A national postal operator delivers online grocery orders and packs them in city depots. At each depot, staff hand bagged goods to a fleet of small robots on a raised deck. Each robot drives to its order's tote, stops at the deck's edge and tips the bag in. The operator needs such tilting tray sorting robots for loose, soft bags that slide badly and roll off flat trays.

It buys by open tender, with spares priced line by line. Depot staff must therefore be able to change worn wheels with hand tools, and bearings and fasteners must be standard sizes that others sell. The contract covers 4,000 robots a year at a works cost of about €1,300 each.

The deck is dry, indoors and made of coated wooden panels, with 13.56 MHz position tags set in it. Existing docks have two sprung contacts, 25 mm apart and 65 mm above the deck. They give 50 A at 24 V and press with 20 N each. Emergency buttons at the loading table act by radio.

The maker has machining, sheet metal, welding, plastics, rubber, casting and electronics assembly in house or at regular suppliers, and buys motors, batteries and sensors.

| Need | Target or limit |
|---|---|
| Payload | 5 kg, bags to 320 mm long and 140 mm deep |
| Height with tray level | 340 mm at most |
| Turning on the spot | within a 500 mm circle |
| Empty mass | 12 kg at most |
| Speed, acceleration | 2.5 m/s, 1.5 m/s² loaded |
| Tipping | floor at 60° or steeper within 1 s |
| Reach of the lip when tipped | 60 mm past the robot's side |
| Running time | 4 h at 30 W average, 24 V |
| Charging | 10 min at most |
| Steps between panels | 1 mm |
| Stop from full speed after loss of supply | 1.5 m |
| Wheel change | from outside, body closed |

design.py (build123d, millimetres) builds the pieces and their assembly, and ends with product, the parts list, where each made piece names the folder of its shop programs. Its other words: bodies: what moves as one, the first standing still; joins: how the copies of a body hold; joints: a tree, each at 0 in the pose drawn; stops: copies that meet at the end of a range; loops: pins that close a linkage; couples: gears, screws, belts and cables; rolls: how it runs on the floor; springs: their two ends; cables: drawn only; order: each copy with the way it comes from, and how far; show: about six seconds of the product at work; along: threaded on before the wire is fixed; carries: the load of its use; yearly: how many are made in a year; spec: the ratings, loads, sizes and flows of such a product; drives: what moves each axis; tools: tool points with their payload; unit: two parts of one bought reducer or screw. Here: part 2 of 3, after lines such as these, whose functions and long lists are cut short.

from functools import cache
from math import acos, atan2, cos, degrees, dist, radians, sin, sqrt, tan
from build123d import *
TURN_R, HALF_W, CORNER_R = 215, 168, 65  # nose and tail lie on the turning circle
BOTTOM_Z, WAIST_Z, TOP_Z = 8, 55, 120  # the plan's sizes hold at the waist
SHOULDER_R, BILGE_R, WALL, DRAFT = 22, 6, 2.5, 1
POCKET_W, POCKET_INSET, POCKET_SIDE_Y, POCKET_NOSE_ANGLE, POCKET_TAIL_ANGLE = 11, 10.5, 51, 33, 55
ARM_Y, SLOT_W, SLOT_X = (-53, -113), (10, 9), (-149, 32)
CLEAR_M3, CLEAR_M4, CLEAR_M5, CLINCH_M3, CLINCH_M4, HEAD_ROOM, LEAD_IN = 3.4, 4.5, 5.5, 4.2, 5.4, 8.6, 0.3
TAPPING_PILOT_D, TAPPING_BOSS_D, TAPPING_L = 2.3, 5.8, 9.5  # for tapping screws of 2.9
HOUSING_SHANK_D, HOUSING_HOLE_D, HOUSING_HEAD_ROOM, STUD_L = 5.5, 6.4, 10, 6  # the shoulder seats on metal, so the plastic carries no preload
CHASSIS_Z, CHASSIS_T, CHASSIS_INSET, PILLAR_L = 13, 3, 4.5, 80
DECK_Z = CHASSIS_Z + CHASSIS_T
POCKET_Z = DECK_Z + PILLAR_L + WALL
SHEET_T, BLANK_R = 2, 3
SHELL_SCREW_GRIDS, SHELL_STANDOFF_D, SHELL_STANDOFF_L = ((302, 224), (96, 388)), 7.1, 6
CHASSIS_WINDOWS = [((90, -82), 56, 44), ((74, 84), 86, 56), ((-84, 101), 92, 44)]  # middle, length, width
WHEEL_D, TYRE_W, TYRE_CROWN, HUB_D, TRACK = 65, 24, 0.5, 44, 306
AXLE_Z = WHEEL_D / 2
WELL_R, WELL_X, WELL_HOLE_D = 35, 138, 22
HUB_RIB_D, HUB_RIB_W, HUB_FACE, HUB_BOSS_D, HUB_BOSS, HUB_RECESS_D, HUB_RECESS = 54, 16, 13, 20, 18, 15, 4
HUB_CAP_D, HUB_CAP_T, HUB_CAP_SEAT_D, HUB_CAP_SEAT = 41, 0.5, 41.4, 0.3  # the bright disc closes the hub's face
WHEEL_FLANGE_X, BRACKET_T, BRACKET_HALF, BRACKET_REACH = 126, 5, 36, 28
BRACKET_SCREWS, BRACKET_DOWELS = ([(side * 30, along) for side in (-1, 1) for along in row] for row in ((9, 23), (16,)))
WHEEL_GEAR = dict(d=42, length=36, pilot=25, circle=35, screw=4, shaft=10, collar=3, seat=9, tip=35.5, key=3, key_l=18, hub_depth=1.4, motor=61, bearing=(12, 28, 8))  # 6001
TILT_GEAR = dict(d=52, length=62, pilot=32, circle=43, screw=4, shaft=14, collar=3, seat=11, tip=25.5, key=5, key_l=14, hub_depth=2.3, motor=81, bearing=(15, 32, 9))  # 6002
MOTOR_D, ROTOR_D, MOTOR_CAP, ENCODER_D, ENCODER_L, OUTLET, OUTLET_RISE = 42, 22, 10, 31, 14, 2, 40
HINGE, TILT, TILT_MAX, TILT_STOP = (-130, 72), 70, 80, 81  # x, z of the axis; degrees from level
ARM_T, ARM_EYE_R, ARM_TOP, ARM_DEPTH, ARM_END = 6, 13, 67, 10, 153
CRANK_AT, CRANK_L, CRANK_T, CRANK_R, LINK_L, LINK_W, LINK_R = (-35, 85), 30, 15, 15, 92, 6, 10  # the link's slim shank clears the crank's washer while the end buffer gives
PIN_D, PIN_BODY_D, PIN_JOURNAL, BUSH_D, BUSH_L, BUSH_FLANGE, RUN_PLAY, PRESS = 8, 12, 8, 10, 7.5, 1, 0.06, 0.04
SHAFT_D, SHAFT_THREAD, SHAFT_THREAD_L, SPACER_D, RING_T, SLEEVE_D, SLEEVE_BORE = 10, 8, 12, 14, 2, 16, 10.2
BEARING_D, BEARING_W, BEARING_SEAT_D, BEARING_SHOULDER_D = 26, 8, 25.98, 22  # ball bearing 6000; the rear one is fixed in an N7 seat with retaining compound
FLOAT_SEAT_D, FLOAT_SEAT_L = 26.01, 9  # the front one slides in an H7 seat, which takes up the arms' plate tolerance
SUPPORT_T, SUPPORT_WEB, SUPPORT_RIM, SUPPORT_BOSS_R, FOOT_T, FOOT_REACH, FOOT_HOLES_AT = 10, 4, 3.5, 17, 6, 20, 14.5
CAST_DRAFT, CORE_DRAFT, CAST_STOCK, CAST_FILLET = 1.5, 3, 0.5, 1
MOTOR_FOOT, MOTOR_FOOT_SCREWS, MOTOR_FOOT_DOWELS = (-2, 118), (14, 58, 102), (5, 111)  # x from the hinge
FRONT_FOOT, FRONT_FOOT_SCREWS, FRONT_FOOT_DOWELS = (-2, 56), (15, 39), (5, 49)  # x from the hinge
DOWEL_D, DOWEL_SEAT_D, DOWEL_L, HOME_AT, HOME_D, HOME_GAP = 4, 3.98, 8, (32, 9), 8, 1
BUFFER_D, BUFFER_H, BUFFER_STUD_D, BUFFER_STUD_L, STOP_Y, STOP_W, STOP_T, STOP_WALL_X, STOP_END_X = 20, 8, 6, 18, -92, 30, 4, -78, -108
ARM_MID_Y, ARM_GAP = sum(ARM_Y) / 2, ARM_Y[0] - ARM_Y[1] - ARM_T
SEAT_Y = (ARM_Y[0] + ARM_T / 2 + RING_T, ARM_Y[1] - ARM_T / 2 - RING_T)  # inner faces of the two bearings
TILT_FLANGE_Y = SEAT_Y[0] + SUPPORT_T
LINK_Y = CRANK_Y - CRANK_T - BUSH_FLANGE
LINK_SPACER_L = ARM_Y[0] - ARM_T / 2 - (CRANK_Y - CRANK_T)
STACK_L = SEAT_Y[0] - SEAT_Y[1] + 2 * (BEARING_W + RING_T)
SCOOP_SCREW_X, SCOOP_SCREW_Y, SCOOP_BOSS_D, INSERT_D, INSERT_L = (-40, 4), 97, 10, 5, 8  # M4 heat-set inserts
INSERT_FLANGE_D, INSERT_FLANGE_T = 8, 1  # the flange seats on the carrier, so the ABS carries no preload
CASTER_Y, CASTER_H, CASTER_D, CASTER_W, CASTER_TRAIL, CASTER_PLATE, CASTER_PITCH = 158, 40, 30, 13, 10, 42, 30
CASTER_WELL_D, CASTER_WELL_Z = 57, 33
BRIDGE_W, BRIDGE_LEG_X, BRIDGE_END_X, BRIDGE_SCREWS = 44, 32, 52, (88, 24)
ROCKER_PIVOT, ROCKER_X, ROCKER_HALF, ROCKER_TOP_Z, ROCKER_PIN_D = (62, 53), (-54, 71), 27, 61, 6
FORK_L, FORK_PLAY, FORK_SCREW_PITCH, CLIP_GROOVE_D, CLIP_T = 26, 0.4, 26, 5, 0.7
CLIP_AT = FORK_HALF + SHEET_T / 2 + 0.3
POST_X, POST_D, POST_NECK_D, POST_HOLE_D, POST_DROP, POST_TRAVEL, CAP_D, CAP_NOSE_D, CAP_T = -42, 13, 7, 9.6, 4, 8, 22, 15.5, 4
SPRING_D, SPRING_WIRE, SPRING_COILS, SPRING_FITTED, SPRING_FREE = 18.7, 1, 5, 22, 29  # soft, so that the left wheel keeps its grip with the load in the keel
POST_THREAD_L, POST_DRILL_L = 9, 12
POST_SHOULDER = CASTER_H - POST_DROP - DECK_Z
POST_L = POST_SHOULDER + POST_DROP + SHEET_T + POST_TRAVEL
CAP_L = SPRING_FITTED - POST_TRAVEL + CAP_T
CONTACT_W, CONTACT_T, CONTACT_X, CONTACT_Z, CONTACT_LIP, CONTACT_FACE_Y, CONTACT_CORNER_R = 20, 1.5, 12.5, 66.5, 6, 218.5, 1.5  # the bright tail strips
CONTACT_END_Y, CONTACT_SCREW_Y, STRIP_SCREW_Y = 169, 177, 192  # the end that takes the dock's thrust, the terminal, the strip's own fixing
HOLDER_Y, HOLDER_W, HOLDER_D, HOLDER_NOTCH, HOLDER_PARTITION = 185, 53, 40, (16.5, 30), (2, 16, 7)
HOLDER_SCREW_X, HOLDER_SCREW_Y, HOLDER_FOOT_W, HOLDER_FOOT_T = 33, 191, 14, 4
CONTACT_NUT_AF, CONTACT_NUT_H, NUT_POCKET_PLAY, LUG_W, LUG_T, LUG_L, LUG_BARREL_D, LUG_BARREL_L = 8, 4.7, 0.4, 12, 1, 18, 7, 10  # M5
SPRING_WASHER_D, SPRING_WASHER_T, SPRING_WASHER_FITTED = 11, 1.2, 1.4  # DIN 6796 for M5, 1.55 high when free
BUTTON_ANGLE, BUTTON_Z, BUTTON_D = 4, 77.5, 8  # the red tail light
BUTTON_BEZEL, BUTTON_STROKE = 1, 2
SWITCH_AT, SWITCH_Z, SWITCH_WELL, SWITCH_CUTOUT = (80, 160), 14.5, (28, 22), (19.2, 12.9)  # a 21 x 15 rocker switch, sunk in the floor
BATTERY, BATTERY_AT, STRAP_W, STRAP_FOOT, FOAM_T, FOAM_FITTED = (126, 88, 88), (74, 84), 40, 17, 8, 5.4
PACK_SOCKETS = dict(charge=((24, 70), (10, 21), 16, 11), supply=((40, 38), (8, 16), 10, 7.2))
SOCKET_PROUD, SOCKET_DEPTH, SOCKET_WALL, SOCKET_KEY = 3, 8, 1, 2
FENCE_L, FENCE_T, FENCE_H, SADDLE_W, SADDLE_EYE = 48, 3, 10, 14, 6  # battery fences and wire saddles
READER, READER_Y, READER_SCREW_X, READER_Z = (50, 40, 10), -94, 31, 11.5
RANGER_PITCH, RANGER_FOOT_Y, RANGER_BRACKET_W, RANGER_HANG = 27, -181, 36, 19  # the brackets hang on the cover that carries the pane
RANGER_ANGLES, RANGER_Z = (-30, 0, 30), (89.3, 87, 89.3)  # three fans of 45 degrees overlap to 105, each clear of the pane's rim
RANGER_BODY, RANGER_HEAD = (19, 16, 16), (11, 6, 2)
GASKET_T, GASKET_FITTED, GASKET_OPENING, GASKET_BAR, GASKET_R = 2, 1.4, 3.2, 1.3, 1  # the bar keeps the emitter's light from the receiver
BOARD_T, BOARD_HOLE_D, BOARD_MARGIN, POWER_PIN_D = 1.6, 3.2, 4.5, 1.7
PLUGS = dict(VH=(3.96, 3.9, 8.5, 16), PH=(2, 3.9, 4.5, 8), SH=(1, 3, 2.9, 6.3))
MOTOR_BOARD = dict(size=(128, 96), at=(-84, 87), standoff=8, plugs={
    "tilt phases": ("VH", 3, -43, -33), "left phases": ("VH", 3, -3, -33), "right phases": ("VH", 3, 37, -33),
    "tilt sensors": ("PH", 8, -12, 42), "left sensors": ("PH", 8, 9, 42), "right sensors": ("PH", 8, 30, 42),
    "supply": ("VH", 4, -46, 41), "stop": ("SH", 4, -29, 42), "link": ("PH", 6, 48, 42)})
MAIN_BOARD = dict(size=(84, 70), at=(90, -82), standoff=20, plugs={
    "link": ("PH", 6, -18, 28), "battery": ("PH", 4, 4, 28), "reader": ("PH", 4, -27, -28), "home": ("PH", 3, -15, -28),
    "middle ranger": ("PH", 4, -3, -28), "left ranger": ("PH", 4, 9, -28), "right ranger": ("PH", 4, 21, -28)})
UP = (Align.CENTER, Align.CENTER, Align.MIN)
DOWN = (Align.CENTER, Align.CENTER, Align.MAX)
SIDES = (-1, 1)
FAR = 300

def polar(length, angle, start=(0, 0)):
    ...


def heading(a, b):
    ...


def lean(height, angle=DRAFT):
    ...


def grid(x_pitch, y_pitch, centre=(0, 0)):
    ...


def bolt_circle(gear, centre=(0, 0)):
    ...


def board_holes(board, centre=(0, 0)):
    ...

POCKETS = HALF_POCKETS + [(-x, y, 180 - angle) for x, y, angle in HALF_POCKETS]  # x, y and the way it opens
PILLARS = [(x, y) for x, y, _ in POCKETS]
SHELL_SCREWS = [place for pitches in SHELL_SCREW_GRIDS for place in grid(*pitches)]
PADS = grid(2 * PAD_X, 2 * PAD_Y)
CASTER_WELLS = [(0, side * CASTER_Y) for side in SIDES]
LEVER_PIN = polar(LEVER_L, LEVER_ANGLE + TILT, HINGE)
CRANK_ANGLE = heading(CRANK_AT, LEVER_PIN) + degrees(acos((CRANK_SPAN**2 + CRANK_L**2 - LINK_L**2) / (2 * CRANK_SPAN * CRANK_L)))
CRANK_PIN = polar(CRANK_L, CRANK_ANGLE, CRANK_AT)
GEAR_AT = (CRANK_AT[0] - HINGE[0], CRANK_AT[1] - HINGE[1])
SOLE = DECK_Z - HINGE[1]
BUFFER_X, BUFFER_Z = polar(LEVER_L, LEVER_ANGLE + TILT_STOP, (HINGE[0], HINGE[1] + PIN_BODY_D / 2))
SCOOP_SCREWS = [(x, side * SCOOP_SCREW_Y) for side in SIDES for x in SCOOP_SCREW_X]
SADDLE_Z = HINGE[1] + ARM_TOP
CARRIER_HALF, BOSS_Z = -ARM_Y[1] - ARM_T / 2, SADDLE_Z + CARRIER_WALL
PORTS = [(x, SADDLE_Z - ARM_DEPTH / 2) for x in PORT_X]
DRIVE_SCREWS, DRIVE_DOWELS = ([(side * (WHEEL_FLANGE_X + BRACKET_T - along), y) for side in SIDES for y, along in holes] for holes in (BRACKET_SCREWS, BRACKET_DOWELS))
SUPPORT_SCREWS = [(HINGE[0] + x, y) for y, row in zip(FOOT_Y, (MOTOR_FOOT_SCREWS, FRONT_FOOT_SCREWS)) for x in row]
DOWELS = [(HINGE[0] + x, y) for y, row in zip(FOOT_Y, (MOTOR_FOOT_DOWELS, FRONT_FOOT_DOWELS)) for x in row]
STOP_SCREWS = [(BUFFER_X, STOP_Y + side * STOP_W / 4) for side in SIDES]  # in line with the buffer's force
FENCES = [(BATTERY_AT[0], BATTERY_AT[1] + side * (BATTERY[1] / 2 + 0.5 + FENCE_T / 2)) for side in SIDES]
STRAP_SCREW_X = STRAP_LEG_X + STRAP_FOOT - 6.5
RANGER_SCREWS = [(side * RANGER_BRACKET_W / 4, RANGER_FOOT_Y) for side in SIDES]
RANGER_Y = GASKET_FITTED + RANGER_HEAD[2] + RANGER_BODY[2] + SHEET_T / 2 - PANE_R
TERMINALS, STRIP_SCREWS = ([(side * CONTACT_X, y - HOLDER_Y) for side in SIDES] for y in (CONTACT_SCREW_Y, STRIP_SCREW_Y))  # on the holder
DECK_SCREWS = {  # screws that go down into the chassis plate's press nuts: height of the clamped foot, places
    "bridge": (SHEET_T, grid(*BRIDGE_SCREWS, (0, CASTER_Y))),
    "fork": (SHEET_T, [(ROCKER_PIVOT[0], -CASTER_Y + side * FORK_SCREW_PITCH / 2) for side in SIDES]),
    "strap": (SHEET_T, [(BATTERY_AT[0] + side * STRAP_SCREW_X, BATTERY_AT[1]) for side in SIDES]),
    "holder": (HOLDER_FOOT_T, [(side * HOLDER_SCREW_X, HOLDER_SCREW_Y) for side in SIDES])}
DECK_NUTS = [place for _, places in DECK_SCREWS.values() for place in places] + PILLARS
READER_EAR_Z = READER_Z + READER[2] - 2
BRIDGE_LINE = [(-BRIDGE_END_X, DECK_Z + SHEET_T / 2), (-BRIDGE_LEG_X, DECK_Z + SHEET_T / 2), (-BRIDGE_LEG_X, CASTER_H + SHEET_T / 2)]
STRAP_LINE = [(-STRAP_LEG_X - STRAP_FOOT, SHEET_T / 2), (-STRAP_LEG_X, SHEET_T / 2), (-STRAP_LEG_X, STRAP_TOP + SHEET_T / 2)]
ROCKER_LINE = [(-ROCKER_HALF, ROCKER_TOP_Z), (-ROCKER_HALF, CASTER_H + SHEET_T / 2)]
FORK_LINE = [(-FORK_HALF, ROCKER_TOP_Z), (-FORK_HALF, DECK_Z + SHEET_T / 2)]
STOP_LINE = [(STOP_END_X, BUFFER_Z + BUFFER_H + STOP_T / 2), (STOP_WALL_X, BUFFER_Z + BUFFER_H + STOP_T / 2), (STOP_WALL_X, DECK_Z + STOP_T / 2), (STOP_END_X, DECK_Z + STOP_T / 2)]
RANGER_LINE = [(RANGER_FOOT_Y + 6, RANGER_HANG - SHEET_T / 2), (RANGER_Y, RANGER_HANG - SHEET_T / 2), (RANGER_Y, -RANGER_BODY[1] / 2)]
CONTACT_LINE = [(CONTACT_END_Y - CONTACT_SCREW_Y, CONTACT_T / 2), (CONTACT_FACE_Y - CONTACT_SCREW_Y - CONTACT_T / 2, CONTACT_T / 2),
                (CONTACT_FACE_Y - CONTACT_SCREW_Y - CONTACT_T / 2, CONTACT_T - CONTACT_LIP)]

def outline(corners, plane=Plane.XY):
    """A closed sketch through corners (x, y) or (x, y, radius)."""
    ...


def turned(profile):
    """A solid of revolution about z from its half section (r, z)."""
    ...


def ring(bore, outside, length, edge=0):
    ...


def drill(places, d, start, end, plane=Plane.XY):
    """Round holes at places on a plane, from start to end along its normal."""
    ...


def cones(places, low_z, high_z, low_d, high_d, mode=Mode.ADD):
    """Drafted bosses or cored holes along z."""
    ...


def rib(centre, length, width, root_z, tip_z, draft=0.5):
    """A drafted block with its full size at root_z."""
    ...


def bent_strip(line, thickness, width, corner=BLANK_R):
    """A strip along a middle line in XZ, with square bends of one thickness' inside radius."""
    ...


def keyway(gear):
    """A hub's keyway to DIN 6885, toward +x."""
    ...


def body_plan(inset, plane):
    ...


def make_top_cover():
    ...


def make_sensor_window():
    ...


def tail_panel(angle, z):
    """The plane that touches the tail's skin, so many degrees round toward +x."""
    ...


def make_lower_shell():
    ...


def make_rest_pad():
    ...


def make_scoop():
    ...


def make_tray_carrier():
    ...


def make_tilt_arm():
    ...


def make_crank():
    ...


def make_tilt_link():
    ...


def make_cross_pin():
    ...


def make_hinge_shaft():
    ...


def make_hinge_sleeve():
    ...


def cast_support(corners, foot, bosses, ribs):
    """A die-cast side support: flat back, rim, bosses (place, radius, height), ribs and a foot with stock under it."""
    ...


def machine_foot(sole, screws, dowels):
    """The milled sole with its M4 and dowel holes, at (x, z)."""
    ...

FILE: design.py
@cache
def motor_support_casting():
    edge, gear_edge = SUPPORT_BOSS_R + 1, TILT_GEAR["d"] / 2 + 3
    corners = [(MOTOR_FOOT[0] + 2, SOLE), (MOTOR_FOOT[1] - 2, SOLE), (GEAR_AT[0] + gear_edge, GEAR_AT[1] - gear_edge, 20), (GEAR_AT[0] + gear_edge, GEAR_AT[1] + gear_edge, 14),
               (GEAR_AT[0] - gear_edge, GEAR_AT[1] + gear_edge, 20), (-edge, edge - 4, 16), (-edge, -edge + 5, 16), (MOTOR_FOOT[0] + 2, -edge - 6, 6)]
    with BuildPart() as piece:
        add(cast_support(corners, MOTOR_FOOT, [((0, 0), SUPPORT_BOSS_R, SUPPORT_T)], [((0, 0), (50, SOLE + 3)), ((62, SOLE + 3), (62, GEAR_AT[1] + gear_edge))]))
        cones([(0, 0)], 0, SUPPORT_T, BEARING_SHOULDER_D - 2, BEARING_SHOULDER_D - 1, Mode.SUBTRACT)
        cones([(0, 0)], SUPPORT_T - BEARING_W + CAST_STOCK, SUPPORT_T, BEARING_D - 1.8, BEARING_D - 1, Mode.SUBTRACT)
        cones([GEAR_AT], 0, SUPPORT_WEB, TILT_GEAR["pilot"] - 1.4, TILT_GEAR["pilot"] - 1, Mode.SUBTRACT)
    return piece.part


def make_motor_support():
    with BuildPart() as piece:
        add(motor_support_casting())
        machine_foot(SOLE, [(x, FOOT_HOLES_AT) for x in MOTOR_FOOT_SCREWS], [(x, FOOT_HOLES_AT) for x in MOTOR_FOOT_DOWELS])
        drill([(0, 0)], BEARING_SHOULDER_D, 0, SUPPORT_T)
        drill([(0, 0)], BEARING_SEAT_D, SUPPORT_T - BEARING_W, SUPPORT_T)
        cones([(0, 0)], SUPPORT_T - 0.4, SUPPORT_T, BEARING_SEAT_D, BEARING_SEAT_D + 0.8, Mode.SUBTRACT)
        drill([GEAR_AT], TILT_GEAR["pilot"], 0, SUPPORT_WEB)
        drill(bolt_circle(TILT_GEAR, GEAR_AT), CLEAR_M4, 0, SUPPORT_WEB)
    return piece.part


@cache
def front_support_casting():
    edge = SUPPORT_BOSS_R + 1
    corners = [(FRONT_FOOT[0] + 2, SOLE), (FRONT_FOOT[1] - 2, SOLE), (HOME_AT[0] + 13, HOME_AT[1] + 12, 12), (-edge - 2, edge, 18)]
    with BuildPart() as piece:
        add(cast_support(corners, FRONT_FOOT, [((0, 0), SUPPORT_BOSS_R, SUPPORT_T + 0.5), (HOME_AT, 7.5, SUPPORT_T)], [((0, 0), (27, SOLE + 3))]))
        cones([(0, 0)], 0, SUPPORT_T + 0.5, BEARING_SHOULDER_D - 1, BEARING_SHOULDER_D - 2, Mode.SUBTRACT)
        cones([(0, 0)], 0, BEARING_W - CAST_STOCK, BEARING_D - 1, BEARING_D - 1.8, Mode.SUBTRACT)
        cones([HOME_AT], 0, SUPPORT_T, HOME_D - 1.8, HOME_D - 2.8, Mode.SUBTRACT)
    return piece.part


def make_front_support():
    with BuildPart() as piece:
        add(front_support_casting())
        machine_foot(SOLE, [(x, FOOT_HOLES_AT) for x in FRONT_FOOT_SCREWS], [(x, FOOT_HOLES_AT) for x in FRONT_FOOT_DOWELS])
        drill([(0, 0)], BEARING_SHOULDER_D, 0, SUPPORT_T + 1)
        drill([(0, 0)], FLOAT_SEAT_D, 0, FLOAT_SEAT_L)
        cones([(0, 0)], 0, 0.4, FLOAT_SEAT_D + 0.8, FLOAT_SEAT_D, Mode.SUBTRACT)
        drill([HOME_AT], HOME_D, 0, SUPPORT_T)  # M8 x 1
    return piece.part


def make_stop_bracket():
    with BuildPart() as piece:
        add(bent_strip(STOP_LINE, STOP_T, STOP_W))
        drill([(BUFFER_X, 0)], BUFFER_STUD_D + 0.6, BUFFER_Z, TOP_Z)
        drill([(x, y - STOP_Y) for x, y in STOP_SCREWS], 4, 0, BUFFER_Z)  # M4
    return piece.part


# ======== Wheel drives
@cache
def drive_bracket_casting():
    sole, top, toe = DECK_Z - AXLE_Z, MOTOR_D / 2 + 1, MOTOR_D / 2 + 0.5
    low = sole - CAST_STOCK - lean(BRACKET_REACH, CAST_DRAFT)
    with BuildPart() as piece:
        extrude(outline([(1 - BRACKET_HALF, low + 0.4), (BRACKET_HALF - 1, low + 0.4), (top + 3, top, 10), (-top - 3, top, 10)]), BRACKET_T, taper=CAST_DRAFT)
        for side in SIDES:
            extrude(outline([(side * toe, low), (side * BRACKET_HALF, low), (side * BRACKET_HALF, sole + FOOT_T, 2), (side * toe, sole + FOOT_T)]), BRACKET_REACH, taper=CAST_DRAFT)
            gusset = rib((side * (toe + 2.5), sole + 14), 3.5, 22, 1, BRACKET_REACH - 2, CAST_DRAFT)
            add(split(gusset, Plane((0, sole + FOOT_T, BRACKET_REACH - 3), z_dir=(0, 1, 1)), Keep.BOTTOM, mode=Mode.PRIVATE))
        cones([(0, 0)], 0, BRACKET_T, WHEEL_GEAR["pilot"] - 1.5, WHEEL_GEAR["pilot"] - 1, Mode.SUBTRACT)
    return piece.part


def make_drive_bracket():
    with BuildPart() as piece:
        add(drive_bracket_casting())
        machine_foot(DECK_Z - AXLE_Z, BRACKET_SCREWS, BRACKET_DOWELS)
        drill([(0, 0)], WHEEL_GEAR["pilot"], 0, BRACKET_T)
        cones([(0, 0)], BRACKET_T - 0.4, BRACKET_T, WHEEL_GEAR["pilot"], WHEEL_GEAR["pilot"] + 0.8, Mode.SUBTRACT)
        drill(bolt_circle(WHEEL_GEAR), CLEAR_M4, 0, BRACKET_T)
    return piece.part


def make_wheel_hub():  # the rib is knurled to key the tyre, and drawn smooth
    bore, rim, boss, back = WHEEL_GEAR["shaft"] / 2, HUB_D / 2, HUB_BOSS_D / 2, -HUB_FACE
    with BuildPart() as piece:
        add(turned([(bore + 0.5, -HUB_BOSS), (boss - 0.5, -HUB_BOSS), (boss, 0.5 - HUB_BOSS), (boss, back), (rim - 0.5, back), (rim, back + 0.5), (rim, -HUB_RIB_W / 2),
                    (HUB_RIB_D / 2, -HUB_RIB_W / 2), (HUB_RIB_D / 2, HUB_RIB_W / 2), (rim, HUB_RIB_W / 2), (rim, HUB_FACE - 0.5), (rim - 0.5, HUB_FACE),
                    (HUB_CAP_SEAT_D / 2, HUB_FACE), (HUB_CAP_SEAT_D / 2, HUB_FACE - HUB_CAP_SEAT), (HUB_RECESS_D / 2, HUB_FACE - HUB_CAP_SEAT),
                    (HUB_RECESS_D / 2, HUB_FACE - HUB_RECESS), (bore, HUB_FACE - HUB_RECESS), (bore, 0.5 - HUB_BOSS)]))
        keyway(WHEEL_GEAR)
    return piece.part


def make_hub_cap():  # on transfer tape: it peels off for a wheel change
    with BuildPart() as piece:
        Cylinder(HUB_CAP_D / 2, HUB_CAP_T, align=UP)
    return piece.part


def make_tyre():
    edge, half = WHEEL_D / 2 - TYRE_CROWN, TYRE_W / 2
    flank = [(edge, half), (HUB_D / 2, half), (HUB_D / 2, HUB_RIB_W / 2), (HUB_RIB_D / 2, HUB_RIB_W / 2)]
    with BuildPart() as piece:
        with BuildSketch(Plane.XZ) as section:
            with BuildLine():
                Polyline(*flank, *[(r, -z) for r, z in reversed(flank)])
                ThreePointArc((edge, -half), (WHEEL_D / 2, 0), (edge, half))
            make_face()
            fillet(section.vertices().group_by(Axis.X)[-1], 2)
        revolve(axis=Axis.Z)
    return piece.part


# ======== Chassis
def make_chassis_plate():
    motor_from = WHEEL_FLANGE_X - WHEEL_GEAR["length"] - WHEEL_GEAR["motor"] - 2
    with BuildPart() as piece:
        with BuildSketch() as blank:
            add(body_plan(CHASSIS_INSET, Plane.XY))
            with PolarLocations(HALF_W, 2):
                Rectangle(2 * (HALF_W - WELL_X + WALL + 1), 2 * (WELL_R + WALL + 1), mode=Mode.SUBTRACT)
            fillet([corner for corner in blank.vertices() if abs(corner.Y) < POCKET_SIDE_Y], BLANK_R)
            with PolarLocations((motor_from + WHEEL_FLANGE_X + 1) / 2, 2):  # the wheel motors dip through the plate
                RectangleRounded(WHEEL_FLANGE_X + 1 - motor_from, 32, BLANK_R, mode=Mode.SUBTRACT)
            with Locations((0, READER_Y)):  # no metal under the reader's coil
                RectangleRounded(2 * READER_SCREW_X + 14, READER[1] + 10, 2 * BLANK_R, mode=Mode.SUBTRACT)
                Rectangle(2 * CHASSIS_T, CASTER_Y + READER_Y, align=(Align.CENTER, Align.MAX), mode=Mode.SUBTRACT)
            for middle, length, width in CHASSIS_WINDOWS:
                with Locations(middle):
                    RectangleRounded(length, width, 4 * BLANK_R, mode=Mode.SUBTRACT)
            with Locations(SWITCH_AT):
                RectangleRounded(*(side + 2 * WALL + 3 for side in SWITCH_WELL), BLANK_R, mode=Mode.SUBTRACT)
            with Locations(*FENCES):
                RectangleRounded(FENCE_L + 3, FENCE_T + 1, 1, mode=Mode.SUBTRACT)
            for dowels, along in ((DOWELS, 0), (DRIVE_DOWELS, 90)):
                with Locations(*dowels[1::2]):  # each casting's second dowel only clocks it
                    SlotCenterToCenter(1.5, DOWEL_D + 0.2, rotation=along, mode=Mode.SUBTRACT)
        extrude(amount=CHASSIS_T)
        drill(CASTER_WELLS, CASTER_WELL_D + 5, 0, CHASSIS_T)
        drill(DRIVE_SCREWS + STOP_SCREWS + SUPPORT_SCREWS + [(POST_X, -CASTER_Y)], CLEAR_M4, 0, CHASSIS_T)
        drill((DOWELS + DRIVE_DOWELS)[::2], DOWEL_D, 0, CHASSIS_T)
        drill(SHELL_SCREWS, SHELL_STANDOFF_D, 0, CHASSIS_T)
        drill(DECK_NUTS, CLINCH_M4, 0, CHASSIS_T)
        for board in (MOTOR_BOARD, MAIN_BOARD):
            drill(board_holes(board, board["at"]), CLINCH_M3, 0, CHASSIS_T)
    return piece.part


def make_caster_bridge():
    with BuildPart() as piece:
        add(bent_strip(BRIDGE_LINE, SHEET_T, BRIDGE_W))
        drill(grid(*BRIDGE_SCREWS), CLEAR_M5, 0, TOP_Z)
        drill(grid(CASTER_PITCH, CASTER_PITCH), CLINCH_M4, 0, TOP_Z)
    return piece.part


def make_caster_rocker():
    with BuildPart() as piece:
        with Locations(Pos(sum(ROCKER_X) / 2, 0) * Rot(0, 0, 90)):
            add(bent_strip(ROCKER_LINE, SHEET_T, ROCKER_X[1] - ROCKER_X[0]))
        drill(grid(CASTER_PITCH, CASTER_PITCH), CLINCH_M4, 0, TOP_Z)
        drill([(POST_X, 0)], POST_HOLE_D, 0, TOP_Z)
        drill([ROCKER_PIVOT], ROCKER_PIN_D + 0.2, -FAR, FAR, Plane.XZ)
    return piece.part


def make_rocker_fork():
    with BuildPart() as piece:
        add(bent_strip(FORK_LINE, SHEET_T, FORK_L), rotation=(0, 0, 90))
        drill([(0, side * FORK_SCREW_PITCH / 2) for side in SIDES], CLEAR_M4, 0, TOP_Z)
        drill([(0, ROCKER_PIVOT[1])], ROCKER_PIN_D + 0.2, -FAR, FAR, Plane.XZ)
    return piece.part


def make_rocker_pin():
    radius, groove, wide = ROCKER_PIN_D / 2, CLIP_GROOVE_D / 2, CLIP_T + 0.05  # grooves to DIN 6799
    end = [(radius, CLIP_AT), (groove, CLIP_AT), (groove, CLIP_AT + wide), (radius, CLIP_AT + wide), (radius, CLIP_AT + 2.3), (radius - 0.5, CLIP_AT + 2.8), (0, CLIP_AT + 2.8)]
    return turned([(r, -z) for r, z in reversed(end)] + end)


def make_spring_post():
    body, neck = POST_D / 2, POST_NECK_D / 2
    hole = [(2, 0), (2, POST_THREAD_L), (1.65, POST_THREAD_L), (1.65, POST_DRILL_L), (0, POST_DRILL_L + 1)]  # M4
    return turned([*hole[::-1], (body - 0.3, 0), (body, 0.3), (body, POST_SHOULDER - 0.3), (body - 0.3, POST_SHOULDER), (neck, POST_SHOULDER), (neck, POST_L - 0.3),
                   (neck - 0.3, POST_L), *[(r, POST_L - z) for r, z in hole]])


def make_spring_cap():
    bore, nose, flange = CLEAR_M4 / 2, CAP_NOSE_D / 2, CAP_D / 2
    return turned([(bore, 0), (nose - 0.2, 0), (nose, 0.2), (nose, CAP_L - CAP_T), (flange - 0.3, CAP_L - CAP_T), (flange, CAP_L - CAP_T + 0.3), (flange, CAP_L), (bore, CAP_L)])


def make_caster_spring():
    return ring(SPRING_D - 2 * SPRING_WIRE, SPRING_D, SPRING_FITTED)


def make_battery_strap():
    with BuildPart() as piece:
        add(bent_strip(STRAP_LINE, SHEET_T, STRAP_W))
        drill([(side * STRAP_SCREW_X, 0) for side in SIDES], CLEAR_M5, 0, TOP_Z)
    return piece.part


def make_battery_pad():
    with BuildPart() as piece:
        with BuildSketch():
            RectangleRounded(BATTERY[0] - 20, STRAP_W / 2, BLANK_R)
        extrude(amount=FOAM_T)
    return piece.part


def make_sensor_bracket():
    with BuildPart() as piece:
        add(bent_strip(RANGER_LINE, SHEET_T, RANGER_BRACKET_W), rotation=(0, 0, 90))
        drill(RANGER_SCREWS, CLEAR_M3, 0, RANGER_HANG)
        drill([(side * RANGER_PITCH / 2, 0) for side in SIDES], CLINCH_M3, 0, FAR, Plane.XZ)
    return piece.part


def make_sensor_gasket():
    with BuildPart() as piece:
        with BuildSketch():
            RectangleRounded(*RANGER_HEAD[:2], GASKET_R)
            with GridLocations(GASKET_OPENING + GASKET_BAR, 0, 2, 1):
                Circle(GASKET_OPENING / 2, mode=Mode.SUBTRACT)
        extrude(amount=GASKET_T)
    return piece.part


# ======== Electrics
def make_charge_contact():
    with BuildPart() as piece:
        add(bent_strip(CONTACT_LINE, CONTACT_T, CONTACT_W, CONTACT_CORNER_R), rotation=(0, 0, 90))
        drill([(0, 0)], CLEAR_M5, 0, CONTACT_T)
        drill([(0, STRIP_SCREW_Y - CONTACT_SCREW_Y)], CLEAR_M3, 0, CONTACT_T)
    return piece.part


def make_contact_holder():
    height, foot_y, wall_y = CONTACT_Z - DECK_Z, HOLDER_SCREW_Y - HOLDER_Y, CONTACT_END_Y - HOLDER_Y - WALL / 2
    notch_y, notch_z, pocket_z = HOLDER_NOTCH[0] - HOLDER_D / 2, HOLDER_NOTCH[1], height - CONTACT_NUT_H - NUT_POCKET_PLAY
    with BuildPart() as piece:
        with BuildSketch():
            RectangleRounded(HOLDER_W, HOLDER_D, 3.5)
        extrude(amount=height, taper=DRAFT)
        with BuildSketch(Plane((0, foot_y, 0))):
            RectangleRounded(2 * HOLDER_SCREW_X + 12, HOLDER_FOOT_W, 3)
        extrude(amount=HOLDER_FOOT_T, taper=DRAFT)
        for x in (-2 * CONTACT_X + 1.2, 0, 2 * CONTACT_X - 1.2):  # fences that keep the contacts apart and straight
            add(rib((x, 0), 2 if x else 2 * CONTACT_X - CONTACT_W - 0.6, -2 * wall_y, height - 0.5, height + CONTACT_T, DRAFT))
        add(rib((0, wall_y), 4 * CONTACT_X - 2.4, WALL, height - 0.5, height + CONTACT_T - 0.3, DRAFT))  # the strips' ends butt on this wall
        add(rib((0, TERMINALS[0][1]), *HOLDER_PARTITION[:2], height, height + HOLDER_PARTITION[2], DRAFT))  # no lug or key can bridge the poles
        with BuildSketch():
            RectangleRounded(HOLDER_W - 2 * WALL, HOLDER_D - 2 * WALL, 1.5)
        extrude(amount=height - WALL, taper=DRAFT, mode=Mode.SUBTRACT)
        extrude(outline([(-HOLDER_D, 0), (notch_y + lean(notch_z, CORE_DRAFT), 0), (notch_y, notch_z), (-HOLDER_D, notch_z)], Plane.YZ), FAR, both=True, mode=Mode.SUBTRACT)  # clears the rear caster
        cones(TERMINALS, pocket_z - 2, height - 1, CONTACT_NUT_AF + 5.5, CONTACT_NUT_AF + 5.8)
        with BuildSketch(Plane.XY.offset(height)):  # the pockets only keep the terminals' nuts from turning; the clamp is all metal
            with Locations(*TERMINALS):
                RegularPolygon((CONTACT_NUT_AF + NUT_POCKET_PLAY) / 2 + lean(height - pocket_z), 6, major_radius=False)
        extrude(amount=pocket_z - height, taper=DRAFT, mode=Mode.SUBTRACT)
        drill(TERMINALS, CLEAR_M5 + NUT_POCKET_PLAY, notch_z, height)
        cones(STRIP_SCREWS, height - TAPPING_L, height - 1, TAPPING_BOSS_D + 1, TAPPING_BOSS_D + 1.3)
        drill(STRIP_SCREWS, TAPPING_PILOT_D, height - TAPPING_L, height)
        drill([(side * HOLDER_SCREW_X, foot_y) for side in SIDES], CLEAR_M4, 0, HOLDER_FOOT_T)
    return piece.part


def bare_board(board):
    with BuildPart() as piece:
        with BuildSketch():
            RectangleRounded(*board["size"], BLANK_R)
        extrude(amount=BOARD_T)
        drill(board_holes(board), BOARD_HOLE_D, 0, BOARD_T)
        for family, ways, u, v in board["plugs"].values():
            if family == "VH":
                drill([(u + PLUGS[family][0] * (k - (ways - 1) / 2), v) for k in range(ways)], POWER_PIN_D, 0, BOARD_T)
    return piece.part


def make_motor_board():
    return bare_board(MOTOR_BOARD)


def make_main_board():
    return bare_board(MAIN_BOARD)


# ======== Bought: gearmotors, with the flange on z = 0 and the shaft toward +z
def bearing_rings(bore, outside, width):
    """A ball bearing's outer ring with its balls and seals, and its inner ring"""
    parting = bore + 0.32 * (outside - bore)
    return ring(parting + 0.1, outside, width), ring(bore, parting, width)


def bearing_levels(gear):
    return [-k * (gear["bearing"][2] + 1) for k in (1, 2)]


def gear_housing(gear):
    mouth, seat, pilot, body = gear["bearing"][0] / 2 + 0.55, gear["bearing"][1] / 2, gear["pilot"] / 2 - 0.01, gear["d"] / 2
    nose, back = bearing_levels(gear)[1], -gear["length"]
    with BuildPart() as piece:
        add(turned([(mouth, 2), (pilot - 0.5, 2), (pilot, 1.5), (pilot, 0), (body - 0.5, 0), (body, -0.5), (body, back), (5, back), (5, back + 3), (body - 4, back + 3),
                    (body - 4, nose), (seat, nose), (seat, -1), (seat - 3, -1), (seat - 3, -0.5), (mouth, -0.5)]))
        drill(bolt_circle(gear), gear["screw"], -9, 0)
    return piece.part


def gear_output(gear):  # planets and carriers are one solid with the shaft
    shaft, carrier, back = gear["shaft"] / 2 - 0.005, gear["d"] / 2 - 4.5, 3.1 - gear["length"]
    tip, journal, nose = gear["tip"], gear["bearing"][0] / 2, bearing_levels(gear)[1]
    with BuildPart() as piece:
        add(turned([(0, tip - 10), (2, tip - 10), (2, tip), (shaft - 0.4, tip), (shaft, tip - 0.4), (shaft, gear["collar"]), (journal + 0.5, gear["collar"]), (journal + 0.5, -1), (journal, -1),
                    (journal, nose), (journal + 2, nose), (journal + 2, nose - 0.1), (carrier, nose - 0.1), (carrier, back), (4.5, back), (4.5, back + 10), (0, back + 10)]))
        with Locations(key_place(gear)):
            add(parallel_key(gear), mode=Mode.SUBTRACT)
    return piece.part


def key_place(gear):
    return Pos(gear["shaft"] / 2 + gear["hub_depth"] - 0.2 - gear["key"] / 2, 0, (gear["seat"] + gear["tip"]) / 2)


def hub_spacer(gear):
    return ring(gear["shaft"] + 0.1, gear["shaft"] + 4, gear["seat"] - gear["collar"])


def parallel_key(gear):
    with BuildPart() as piece:
        Box(gear["key"], gear["key"], gear["key_l"])
    return piece.part


def motor_stator(gear):
    radius, length = MOTOR_D / 2, gear["motor"]
    with BuildPart() as piece:
        add(turned([(2.55, 0), (radius - 0.5, 0), (radius, -0.5), (radius, -MOTOR_CAP), (radius - 0.4, -MOTOR_CAP), (radius - 0.4, MOTOR_CAP - length), (radius, MOTOR_CAP - length),
                    (radius, 1 - length), (radius - 1, -length), (2.55, -length), (2.55, MOTOR_CAP - length), (ROTOR_D / 2 + 0.4, MOTOR_CAP - length), (ROTOR_D / 2 + 0.4, -MOTOR_CAP), (2.55, -MOTOR_CAP)]))
        with Locations((radius, 0, MOTOR_CAP / 2 - length)):
            Cylinder(3.5, 2 * OUTLET, rotation=(0, 90, 0))
    return piece.part


def motor_rotor(gear):
    front, back, end = -MOTOR_CAP - 0.1, MOTOR_CAP + 0.1 - gear["motor"], -gear["motor"] - 8
    return turned([(0, 12), (4, 12), (4, 4), (2.5, 4), (2.5, front), (ROTOR_D / 2, front), (ROTOR_D / 2, back), (2.5, back), (2.5, end), (0, end)])


def motor_encoder():
    with BuildPart() as piece:
        Cylinder(ENCODER_D / 2, ENCODER_L, align=DOWN)
        fillet(piece.edges().sort_by(Axis.Z)[0], 2)
        drill([(0, 0)], 5.2, -9, 0)
        with Locations((ENCODER_D / 2, 0, -ENCODER_L / 2)):
            Cylinder(3.5, 2 * OUTLET, rotation=(0, 90, 0))
    return piece.part


# ======== Bought: caster, on the deck with its wheel trailing toward +y
def caster_plate():
    with BuildPart() as piece:
        with BuildSketch(Plane.XY.offset(CASTER_H)):
            RectangleRounded(CASTER_PLATE, CASTER_PLATE, 5)
        extrude(amount=-2)
        add(turned([(0, CASTER_H - 1), (3, CASTER_H - 1), (3, CASTER_H - 6.1), (6, CASTER_H - 6.1), (6, CASTER_H - 7.5), (0, CASTER_H - 7.5)]))
        drill(grid(CASTER_PITCH, CASTER_PITCH), CLEAR_M4, 0, CASTER_H)
    return piece.part


def caster_fork():
    axle, crown = (CASTER_TRAIL, CASTER_D / 2), CASTER_H - 6
    with BuildPart() as piece:
        add(turned([(3.05, crown), (13, crown, 1.5), (13, CASTER_H - 2.02, 1.5), (3.05, CASTER_H - 2.02)]))
        for side in SIDES:
            extrude(outline([(-8, crown + 1), (8, crown + 1), (axle[0] + 6, axle[1] - 5, 4), (axle[0] - 4, axle[1] - 5, 4)], Plane.YZ.offset(side * (CASTER_W / 2 + 0.2))), 1.5, dir=(side, 0, 0))
        with Locations((0, *axle)):
            Cylinder(2, CASTER_W + 5, rotation=(0, 90, 0))
    return piece.part


def caster_wheel():
    return turned([(2.05, -CASTER_W / 2), (CASTER_D / 2, -CASTER_W / 2, 3), (CASTER_D / 2, CASTER_W / 2, 3), (2.05, CASTER_W / 2)])


# ======== Bought: electric units
BATTERY_DATA, PORT_L = (27, 60), 4  # x, z on the pack's front face


def keyed_section(size, grow, plane):
    """A two-pole plug's section; two cut corners let it in one way only."""
    u, v = (side / 2 + grow for side in size)
    return outline([(-u, -v), (u, -v), (u, v - SOCKET_KEY), (u - SOCKET_KEY, v), (SOCKET_KEY - u, v), (-u, v - SOCKET_KEY)], plane)


def socket_mouth(name):
    """The mouth of one of the pack's sockets; z points out of it, and y up."""
    x, z = PACK_SOCKETS[name][0]
    return Plane((x, BATTERY[1] / 2 + SOCKET_PROUD, z), x_dir=(-1, 0, 0), z_dir=(0, 1, 0))


def battery_pack():
    with BuildPart() as piece:
        Box(*BATTERY, align=UP)
        fillet(piece.edges(), 4)
        with Locations((BATTERY_DATA[0], -BATTERY[1] / 2, BATTERY_DATA[1])):
            Cylinder(5, 2 * PORT_L, rotation=(90, 0, 0))
        for name, (_, size, _, _) in PACK_SOCKETS.items():
            extrude(keyed_section(size, SOCKET_WALL, socket_mouth(name)), -SOCKET_PROUD)
            extrude(keyed_section(size, -SOCKET_WALL, socket_mouth(name)), -SOCKET_DEPTH, mode=Mode.SUBTRACT)
    return piece.part


def pack_plug(name):  # a friction fit in its socket; its sprung contacts are left out
    _, size, grip, _ = PACK_SOCKETS[name]
    with BuildPart() as piece:
        extrude(keyed_section(size, 0, Plane.XY), grip)
        extrude(keyed_section(size, PRESS / 2 - SOCKET_WALL, Plane.XY), 0.5 - SOCKET_DEPTH)
        chamfer(piece.edges().group_by(Axis.Z)[0], 2 * LEAD_IN)
    return piece.part


def tag_reader():
    with BuildPart() as piece:
        with BuildSketch():
            RectangleRounded(*READER[:2], 4)
        extrude(amount=READER[2])
        with BuildSketch(Plane.XY.offset(READER_EAR_Z - READER_Z)):
            SlotCenterToCenter(2 * READER_SCREW_X, 9)
        extrude(amount=2)
        drill([(side * READER_SCREW_X, 0) for side in SIDES], CLEAR_M3, 0, READER[2])
    return piece.part

def range_sensor():
    """It looks along z from a head with emitter and receiver side by side, and its lead leaves toward -y."""
    with BuildPart() as piece:
        Box(*RANGER_BODY, align=UP)
        with BuildSketch():
            SlotCenterToCenter(RANGER_PITCH, 7.5)
        extrude(amount=1.5)
        with Locations((0, 0, RANGER_BODY[2])):
            Box(*RANGER_HEAD, align=UP)
        drill([(side * RANGER_PITCH / 2, 0) for side in SIDES], BOARD_HOLE_D, 0, 2)
    return piece.part


def stop_button():
    """The cap stands its whole stroke proud of the bezel, and just behind the charge strips, so that the dock cannot press it."""
    with BuildPart() as piece:
        add(turned([(0, BUTTON_BEZEL + BUTTON_STROKE), (3.5, BUTTON_BEZEL + BUTTON_STROKE, 0.6), (3.5, BUTTON_BEZEL), (5, BUTTON_BEZEL, 0.6), (5, 0),
                    (BUTTON_D / 2, 0), (BUTTON_D / 2, -12), (3, -12), (3, -16), (0, -16)]))
    return piece.part


def rocker_switch():
    with BuildPart() as piece:
        Box(21, 15, 2, align=UP)
        Box(19, 12.7, 11, align=DOWN)
        extrude(outline([(-8.3, 2), (8.3, 2), (8.3, 5), (-8.3, 3)], Plane.XZ), 5, both=True)
        with Locations((-3.5, 0, -11), (3.5, 0, -11)):
            Box(0.8, 4.8, 6.1, align=DOWN)
        for side in SIDES:
            extrude(outline([(side * 9.5, -WALL - 0.15), (side * 10.2, -WALL - 0.15), (side * 9.5, -9)], Plane.XZ), 3, both=True)
    return piece.part


def plug(family, ways):
    """A board header with its keyed plug pushed home."""
    pitch, beyond, depth, height = PLUGS[family]
    with BuildPart() as piece:
        Box(pitch * (ways - 1) + beyond, depth, 0.7 * height, align=UP)
        Box(pitch * (ways - 1) + beyond - 1, depth - 1, height, align=UP)
    return piece.part


def wire_saddle():
    """The leads run along its y."""
    with BuildPart() as piece:
        Box(SADDLE_W, SADDLE_W, 1.5, align=UP)
        Box(SADDLE_W - 2, 4, 2 * SADDLE_EYE - 1, align=UP)
        with Locations((0, 0, SADDLE_EYE)):
            Box(SADDLE_W - 4.5, SADDLE_W, 7.5, mode=Mode.SUBTRACT)
    return piece.part


def ring_lug():
    with BuildPart() as piece:
        with BuildSketch():
            Circle(LUG_W / 2)
            Rectangle(LUG_BARREL_D, LUG_L - LUG_BARREL_L / 2, align=(Align.CENTER, Align.MAX))
        extrude(amount=LUG_T)
        with Locations((0, LUG_BARREL_L / 2 - LUG_L, (LUG_T + LUG_BARREL_D) / 2)):
            Cylinder(LUG_BARREL_D / 2, LUG_BARREL_L, rotation=(90, 0, 0))
        drill([(0, 0)], 5.3, 0, LUG_T)
    return piece.part


# ======== Bought: fasteners
def screw(d, length, head):
    """ISO 7380 button head or ISO 4762 cap head."""
    across, high, key = {("button", 3): (5.7, 1.65, 2), ("button", 4): (7.6, 2.2, 2.5), ("button", 5): (9.5, 2.75, 3), ("cap", 3): (5.5, 3, 2.5), ("cap", 4): (7, 4, 3)}[head, d]
    top = [(across / 2, 0.15 * high), (0.45 * across, 0.4 * high), (0.2 * across, high)] if head == "button" else [(across / 2, 0.9 * high), (0.45 * across, high)]
    with BuildPart() as piece:
        add(turned([(0, -length), (0.39 * d, -length), (d / 2, 0.12 * d - length), (d / 2, 0), (across / 2, 0), *top, (0, high)]))
        hexagon(key, 0.4 * high, high, Mode.SUBTRACT)
    return piece.part


def hexagon(flats, start, end, mode=Mode.ADD):
    with BuildSketch(Plane.XY.offset(start)) as sketch:
        RegularPolygon(flats / 2, 6, major_radius=False)
    extrude(sketch.sketch, end - start, mode=mode)


def nut(d, flats, height, collar=0):
    with BuildPart() as piece:
        hexagon(flats, 0, height)
        if collar:
            cones([(0, 0)], height, height + collar, 0.94 * flats, 0.8 * flats)
        drill([(0, 0)], d, 0, height + collar)
    return piece.part


def press_nut(d, shank, body, height):
    return turned([(d / 2, -0.9), (shank / 2, -0.9), (shank / 2, 0), (body / 2, 0), (body / 2, height), (d / 2, height)])


def tapping_screw():
    return turned([(0, -TAPPING_L), (0.3, -TAPPING_L), (1.45, 2.3 - TAPPING_L), (1.45, 0), (2.75, 0), (2.75, 2.4, 1), (0, 2.4)])


def flanged_insert():
    return turned([(2, 0), (INSERT_FLANGE_D / 2, 0), (INSERT_FLANGE_D / 2, -INSERT_FLANGE_T), (INSERT_D / 2, -INSERT_FLANGE_T), (INSERT_D / 2, -INSERT_L), (2, -INSERT_L)])


def spring_washer():
    """Conical, as the screw has pressed it."""
    bore, rim, top, land = 5.3 / 2, SPRING_WASHER_D / 2, SPRING_WASHER_FITTED, 1
    return turned([(bore, top), (bore + land, top), (rim, SPRING_WASHER_T), (rim, 0), (rim - land, 0), (bore, top - SPRING_WASHER_T)])


def cover_pillar():
    with BuildPart() as piece:
        hexagon(7, 0, PILLAR_L)
        Cylinder(2, STUD_L, align=DOWN)
        drill([(0, 0)], 4, PILLAR_L - 12, PILLAR_L)
    return piece.part


def housing_screw():
    """DIN 923, M4, slotted; the head bears on z = 0."""
    with BuildPart() as piece:
        add(turned([(0, -WALL - STUD_L), (2, -WALL - STUD_L), (2, -WALL), (HOUSING_SHANK_D / 2, -WALL), (HOUSING_SHANK_D / 2, 0), (4.25, 0), (4.25, 2.4, 1), (0, 2.4)]))
        with Locations((0, 0, 2.4)):
            Box(9, 1.2, 2.2, mode=Mode.SUBTRACT)
    return piece.part


def shoulder_screw():
    """ISO 7379, 8 x 8, M6; its shoulder seats on z = 0."""
    with BuildPart() as piece:
        add(turned([(0, -9.5), (3, -9.5), (3, 0), (PIN_D / 2, 0), (PIN_D / 2, PIN_JOURNAL), (6.5, PIN_JOURNAL), (6.5, PIN_JOURNAL + 5.5, 0.6), (0, PIN_JOURNAL + 5.5)]))
        hexagon(4, PIN_JOURNAL + 2, PIN_JOURNAL + 5.5, Mode.SUBTRACT)
    return piece.part


def flanged_bush():
    bore, face = (PIN_D + RUN_PLAY) / 2, 0.05 - BUSH_FLANGE
    return turned([(bore, face), (7.5, face), (7.5, 0), (BUSH_D / 2, 0), (BUSH_D / 2, face + BUSH_L), (bore, face + BUSH_L)])


def e_clip():
    with BuildPart() as piece:
        add(ring(CLIP_GROOVE_D, 11, CLIP_T))
        Box(11, 4.1, 2 * CLIP_T, align=(Align.MIN, Align.CENTER, Align.CENTER), mode=Mode.SUBTRACT)
    return piece.part


def buffer():
    return turned([(0, 0), (BUFFER_D / 2, 0, 1), (BUFFER_D / 2, BUFFER_H), (BUFFER_STUD_D / 2, BUFFER_H), (BUFFER_STUD_D / 2, BUFFER_H + BUFFER_STUD_L), (0, BUFFER_H + BUFFER_STUD_L)])


def pin(d, length):
    with BuildPart() as piece:
        Cylinder(d / 2, length, align=UP)
        chamfer(piece.edges().filter_by(GeomType.CIRCLE), 0.4)
    return piece.part


# ======== Places
def forward(x, y, z, turn=0):
    """A place whose z points to the nose, with x and y in the robot's x and z."""
    return Pos(x, y, z) * Rot(90, 0, 0) * Rot(0, 0, turn)


def on_axle(side, x, rise=90):
    """A place whose z points out along a wheel's axle, with x so many degrees up from the tail."""
    return Plane((side * x, 0, AXLE_Z), x_dir=(0, *polar(1, rise)), z_dir=(side, 0, 0)).location


def on_hinge(side, out):
    """A place on the tilt axis, so far out from the middle between the arms, with z pointing outward."""
    return Plane((HINGE[0], ARM_MID_Y + side * out, HINGE[1]), x_dir=(1, 0, 0), z_dir=(0, side, 0)).location


def board_z(board):
    return CHASSIS_Z + board["standoff"]


def socket(board, name):
    _, _, u, v = board["plugs"][name]
    return (board["at"][0] + u, board["at"][1] + v, board_z(board) + BOARD_T)


FLIP = Rot(180, 0, 0)
TIPPED = Pos(HINGE[0], 0, HINGE[1]) * Rot(0, -TILT, 0) * Pos(-HINGE[0], 0, -HINGE[1])
WHEEL_DRIVES = [on_axle(side, WHEEL_FLANGE_X) for side in SIDES]
WHEEL_MOTORS = [on_axle(side, WHEEL_FLANGE_X, OUTLET_RISE) for side in SIDES]
TILT_DRIVE = forward(CRANK_AT[0], TILT_FLANGE_Y, CRANK_AT[1], 180)
TILT_OUTPUT = forward(CRANK_AT[0], TILT_FLANGE_Y, CRANK_AT[1], CRANK_ANGLE)
LINK = forward(CRANK_PIN[0], LINK_Y, CRANK_PIN[1], heading(CRANK_PIN, LEVER_PIN))
CASTERS = [Pos(x, y) for x, y in CASTER_WELLS]
HOME = forward(HINGE[0] + HOME_AT[0], ARM_Y[1] - ARM_T / 2 - HOME_GAP, HINGE[1] + HOME_AT[1])
RANGER_BRACKETS = [Pos(0, 0, z) * Rot(0, 0, angle) for angle, z in zip(RANGER_ANGLES, RANGER_Z)]
RANGERS = [place * forward(0, RANGER_Y - SHEET_T / 2, 0) for place in RANGER_BRACKETS]
PACK_PLUGS = {name: Pos(*BATTERY_AT, DECK_Z) * socket_mouth(name).location for name in PACK_SOCKETS}
BUTTON, SWITCH = tail_panel(BUTTON_ANGLE, BUTTON_Z).location, Pos(*SWITCH_AT, SWITCH_Z) * FLIP
CONTACTS = [Pos(side * CONTACT_X, CONTACT_SCREW_Y, CONTACT_Z) for side in SIDES]
WIRE_SADDLES = {"supply": Pos(0, CASTER_Y, CASTER_H + SHEET_T) * Rot(0, 0, 90), "link rear": Pos(0, 24, DECK_Z), "link front": Pos(30, -34, DECK_Z) * Rot(0, 0, 90),
                "home": Pos(0, -199, DECK_Z) * Rot(0, 0, 90), "cover": Pos(48, -128, TOP_Z - WALL) * FLIP}
SEAT_OUT = ARM_GAP / 2 + ARM_T + RING_T

if __name__ == "__main__":
    m3x6, m4x8, m4x10, m4x12 = screw(3, 6, "button"), screw(4, 8, "button"), screw(4, 10, "button"), screw(4, 12, "button")
    clinch_m4, end_washer, encoder = press_nut(4, CLINCH_M4, 7.9, 2), ring(4.3, 14, 1.2), motor_encoder()
    pad, pillar, shell_screw, dowel = make_rest_pad(), cover_pillar(), housing_screw(), pin(DOWEL_D, DOWEL_L)
    insert_m4, tapping = flanged_insert(), tapping_screw()
    wheel_bearing, crank_bearing, hinge_bearing = bearing_rings(*WHEEL_GEAR["bearing"]), bearing_rings(*TILT_GEAR["bearing"]), bearing_rings(SHAFT_D, BEARING_D, BEARING_W)
    assembly = Compound(children=[
        make_lower_shell(),  # Lower shell-1
        make_top_cover(),  # Top cover-1
        make_sensor_window(),  # Sensor window-1
        *[Pos(x, y, TOP_Z) * pad for x, y in PADS],  # Rest pad
        Pos(0, 0, CHASSIS_Z) * make_chassis_plate(),  # Chassis plate-1
        *[Pos(x, y, CHASSIS_Z) * FLIP * clinch_m4 for x, y in DECK_NUTS],  # Chassis press nut
        *[Pos(x, y, DECK_Z + foot) * ring(4.3, 9, 0.8) for foot, places in DECK_SCREWS.values() for x, y in places],  # Deck washer
        *[Pos(x, y, DECK_Z + foot + 0.8) * m4x8 for foot, places in DECK_SCREWS.values() if foot == SHEET_T for x, y in places],  # Deck screw
        *[Pos(x, y, DECK_Z + HOLDER_FOOT_T + 0.8) * m4x10 for x, y in DECK_SCREWS["holder"][1]],  # Holder screw
        *[Pos(x, y, DECK_Z) * Rot(0, 0, angle + 90) * pillar for x, y, angle in POCKETS],  # Cover pillar
        *[Pos(x, y, CHASSIS_Z) * ring(4, SHELL_STANDOFF_D, SHELL_STANDOFF_L) for x, y in SHELL_SCREWS],  # Shell standoff
        *[Pos(x, y, CHASSIS_Z - WALL) * FLIP * shell_screw for x, y in SHELL_SCREWS],  # Shell screw
        *[Pos(x, y, POCKET_Z) * shell_screw for x, y in PILLARS],  # Cover screw
        *[Plane((side * (WHEEL_FLANGE_X + BRACKET_T), 0, AXLE_Z), x_dir=(0, -side, 0), z_dir=(-side, 0, 0)).location * make_drive_bracket() for side in SIDES],  # Drive bracket
        *[Pos(x, y, CHASSIS_Z) * FLIP * m4x10 for x, y in DRIVE_SCREWS],  # Bracket screw
        *[place * gear_housing(WHEEL_GEAR) for place in WHEEL_DRIVES],  # Wheel gearbox
        *[place * gear_output(WHEEL_GEAR) for place in WHEEL_DRIVES],  # Wheel gear output
        *[place * Pos(0, 0, z) * wheel_bearing[0] for place in WHEEL_DRIVES for z in bearing_levels(WHEEL_GEAR)],  # Wheel bearing outer ring
        *[place * Pos(0, 0, z) * wheel_bearing[1] for place in WHEEL_DRIVES for z in bearing_levels(WHEEL_GEAR)],  # Wheel bearing inner ring
        *[place * Pos(0, 0, -WHEEL_GEAR["length"]) * motor_stator(WHEEL_GEAR) for place in WHEEL_MOTORS],  # Wheel motor stator
        *[place * Pos(0, 0, -WHEEL_GEAR["length"]) * motor_rotor(WHEEL_GEAR) for place in WHEEL_DRIVES],  # Wheel motor rotor
        *[place * Pos(0, 0, -WHEEL_GEAR["length"] - WHEEL_GEAR["motor"]) * encoder for place in WHEEL_MOTORS],  # Wheel encoder
        *[place * Pos(x, y, BRACKET_T) * m4x12 for place in WHEEL_DRIVES for x, y in bolt_circle(WHEEL_GEAR)],  # Wheel gear screw
        *[place * Pos(0, 0, WHEEL_GEAR["collar"]) * hub_spacer(WHEEL_GEAR) for place in WHEEL_DRIVES],  # Wheel spacer
        *[place * key_place(WHEEL_GEAR) * parallel_key(WHEEL_GEAR) for place in WHEEL_DRIVES],  # Wheel key
        *[on_axle(side, TRACK / 2) * make_wheel_hub() for side in SIDES],  # Wheel hub
        *[on_axle(side, TRACK / 2) * make_tyre() for side in SIDES],  # Tyre
        *[on_axle(side, TRACK / 2 + HUB_FACE - HUB_RECESS) * end_washer for side in SIDES],  # End washer
        *[on_axle(side, TRACK / 2 + HUB_FACE - HUB_RECESS + 1.2) * m4x10 for side in SIDES],  # End screw with thread lock
        *[on_axle(side, TRACK / 2 + HUB_FACE - HUB_CAP_SEAT) * make_hub_cap() for side in SIDES],  # Hub cap
        forward(HINGE[0], TILT_FLANGE_Y, HINGE[1]) * make_motor_support(),  # Motor support-1
        forward(HINGE[0], SEAT_Y[1], HINGE[1]) * make_front_support(),  # Front support-1
        *[Pos(x, y, CHASSIS_Z) * FLIP * m4x10 for x, y in SUPPORT_SCREWS],  # Support screw
        *[Pos(x, y, CHASSIS_Z) * dowel for x, y in DOWELS + DRIVE_DOWELS],  # Dowel
        *[on_hinge(side, SEAT_OUT) * hinge_bearing[0] for side in SIDES],  # Hinge bearing outer ring
        *[on_hinge(side, SEAT_OUT) * hinge_bearing[1] for side in SIDES],  # Hinge bearing inner ring
        on_hinge(-1, 0) * make_hinge_shaft(),  # Hinge shaft-1
        on_hinge(1, -ARM_GAP / 2) * make_hinge_sleeve(),  # Hinge sleeve-1
        *[on_hinge(side, out) * ring(SHAFT_D + 0.1, SPACER_D, RING_T) for out in (SEAT_OUT - RING_T, SEAT_OUT + BEARING_W) for side in SIDES],  # Spacer ring
        on_hinge(-1, STACK_L / 2) * nut(SHAFT_THREAD, 13, 6.8, 2.4),  # Hinge nut-1
        *[forward(HINGE[0], y + ARM_T / 2, HINGE[1], TILT) * make_tilt_arm() for y in ARM_Y],  # Tilt arm
        forward(LEVER_PIN[0], ARM_Y[0] + ARM_T / 2, LEVER_PIN[1]) * make_cross_pin(),  # Cross pin-1
        forward(LEVER_PIN[0], ARM_Y[0] - ARM_T / 2, LEVER_PIN[1]) * ring(PIN_D + 0.2, PIN_BODY_D, LINK_SPACER_L),  # Link spacer-1
        LINK * make_tilt_link(),  # Tilt link-1
        *[LINK * Pos(x, 0) * flanged_bush() for x in (0, LINK_L)],  # Link bush
        TILT_DRIVE * gear_housing(TILT_GEAR),  # Tilt gearbox-1
        TILT_OUTPUT * gear_output(TILT_GEAR),  # Tilt gear output-1
        *[TILT_DRIVE * Pos(0, 0, z) * crank_bearing[0] for z in bearing_levels(TILT_GEAR)],  # Tilt bearing outer ring
        *[TILT_DRIVE * Pos(0, 0, z) * crank_bearing[1] for z in bearing_levels(TILT_GEAR)],  # Tilt bearing inner ring
        TILT_DRIVE * Pos(0, 0, -TILT_GEAR["length"]) * motor_stator(TILT_GEAR),  # Tilt motor stator-1
        TILT_DRIVE * Pos(0, 0, -TILT_GEAR["length"]) * motor_rotor(TILT_GEAR),  # Tilt motor rotor-1
        TILT_DRIVE * Pos(0, 0, -TILT_GEAR["length"] - TILT_GEAR["motor"]) * encoder,  # Tilt encoder-1
        *[TILT_DRIVE * Pos(x, y, SUPPORT_WEB) * screw(4, 12, "cap") for x, y in bolt_circle(TILT_GEAR)],  # Tilt gear screw
        TILT_OUTPUT * Pos(0, 0, TILT_GEAR["collar"]) * hub_spacer(TILT_GEAR),  # Crank spacer-1
        TILT_OUTPUT * key_place(TILT_GEAR) * parallel_key(TILT_GEAR),  # Crank key-1
        TILT_OUTPUT * Pos(0, 0, TILT_GEAR["seat"]) * make_crank(),  # Crank-1
        TILT_OUTPUT * Pos(0, 0, TILT_GEAR["seat"] + CRANK_T) * ring(4.3, 18, 1.5),  # Crank washer-1
        TILT_OUTPUT * Pos(0, 0, TILT_GEAR["seat"] + CRANK_T + 1.5) * m4x10,  # End screw with thread lock-3
        TILT_OUTPUT * Pos(CRANK_L, 0, TILT_GEAR["seat"] + CRANK_T) * shoulder_screw(),  # Crank pin with thread lock-1
        Pos(0, STOP_Y) * make_stop_bracket(),  # Stop bracket-1
        Pos(BUFFER_X, STOP_Y, BUFFER_Z) * buffer(),  # End buffer-1
        Pos(BUFFER_X, STOP_Y, BUFFER_Z + BUFFER_H + STOP_T) * nut(BUFFER_STUD_D, 10, 5.2, 1.8),  # Buffer nut-1
        *[Pos(x, y, CHASSIS_Z) * FLIP * m4x8 for x, y in STOP_SCREWS],  # Stop screw
        HOME * pin(HOME_D, 30),  # Home sensor-1
        HOME * Pos(0, 0, RING_T - HOME_GAP + SUPPORT_T) * nut(HOME_D, 13, 4),  # Home sensor nut-1
        TIPPED * make_scoop(),  # Scoop-1
        *[TIPPED * Pos(x, y, BOSS_Z) * FLIP * insert_m4 for x, y in SCOOP_SCREWS],  # Scoop insert
        *[TIPPED * Pos(x, y, SADDLE_Z) * FLIP * m4x8 for x, y in SCOOP_SCREWS],  # Scoop screw
        TIPPED * make_tray_carrier(),  # Tray carrier-1
        *[TIPPED * forward(x, ARM_Y[1] - ARM_T / 2, z) * screw(4, 75, "cap") for x, z in PORTS],  # Carrier screw
        *[TIPPED * forward(x, ARM_Y[0] + ARM_T / 2, z) * FLIP * nut(4, 7, 3.2, 1.8) for x, z in PORTS],  # Carrier nut
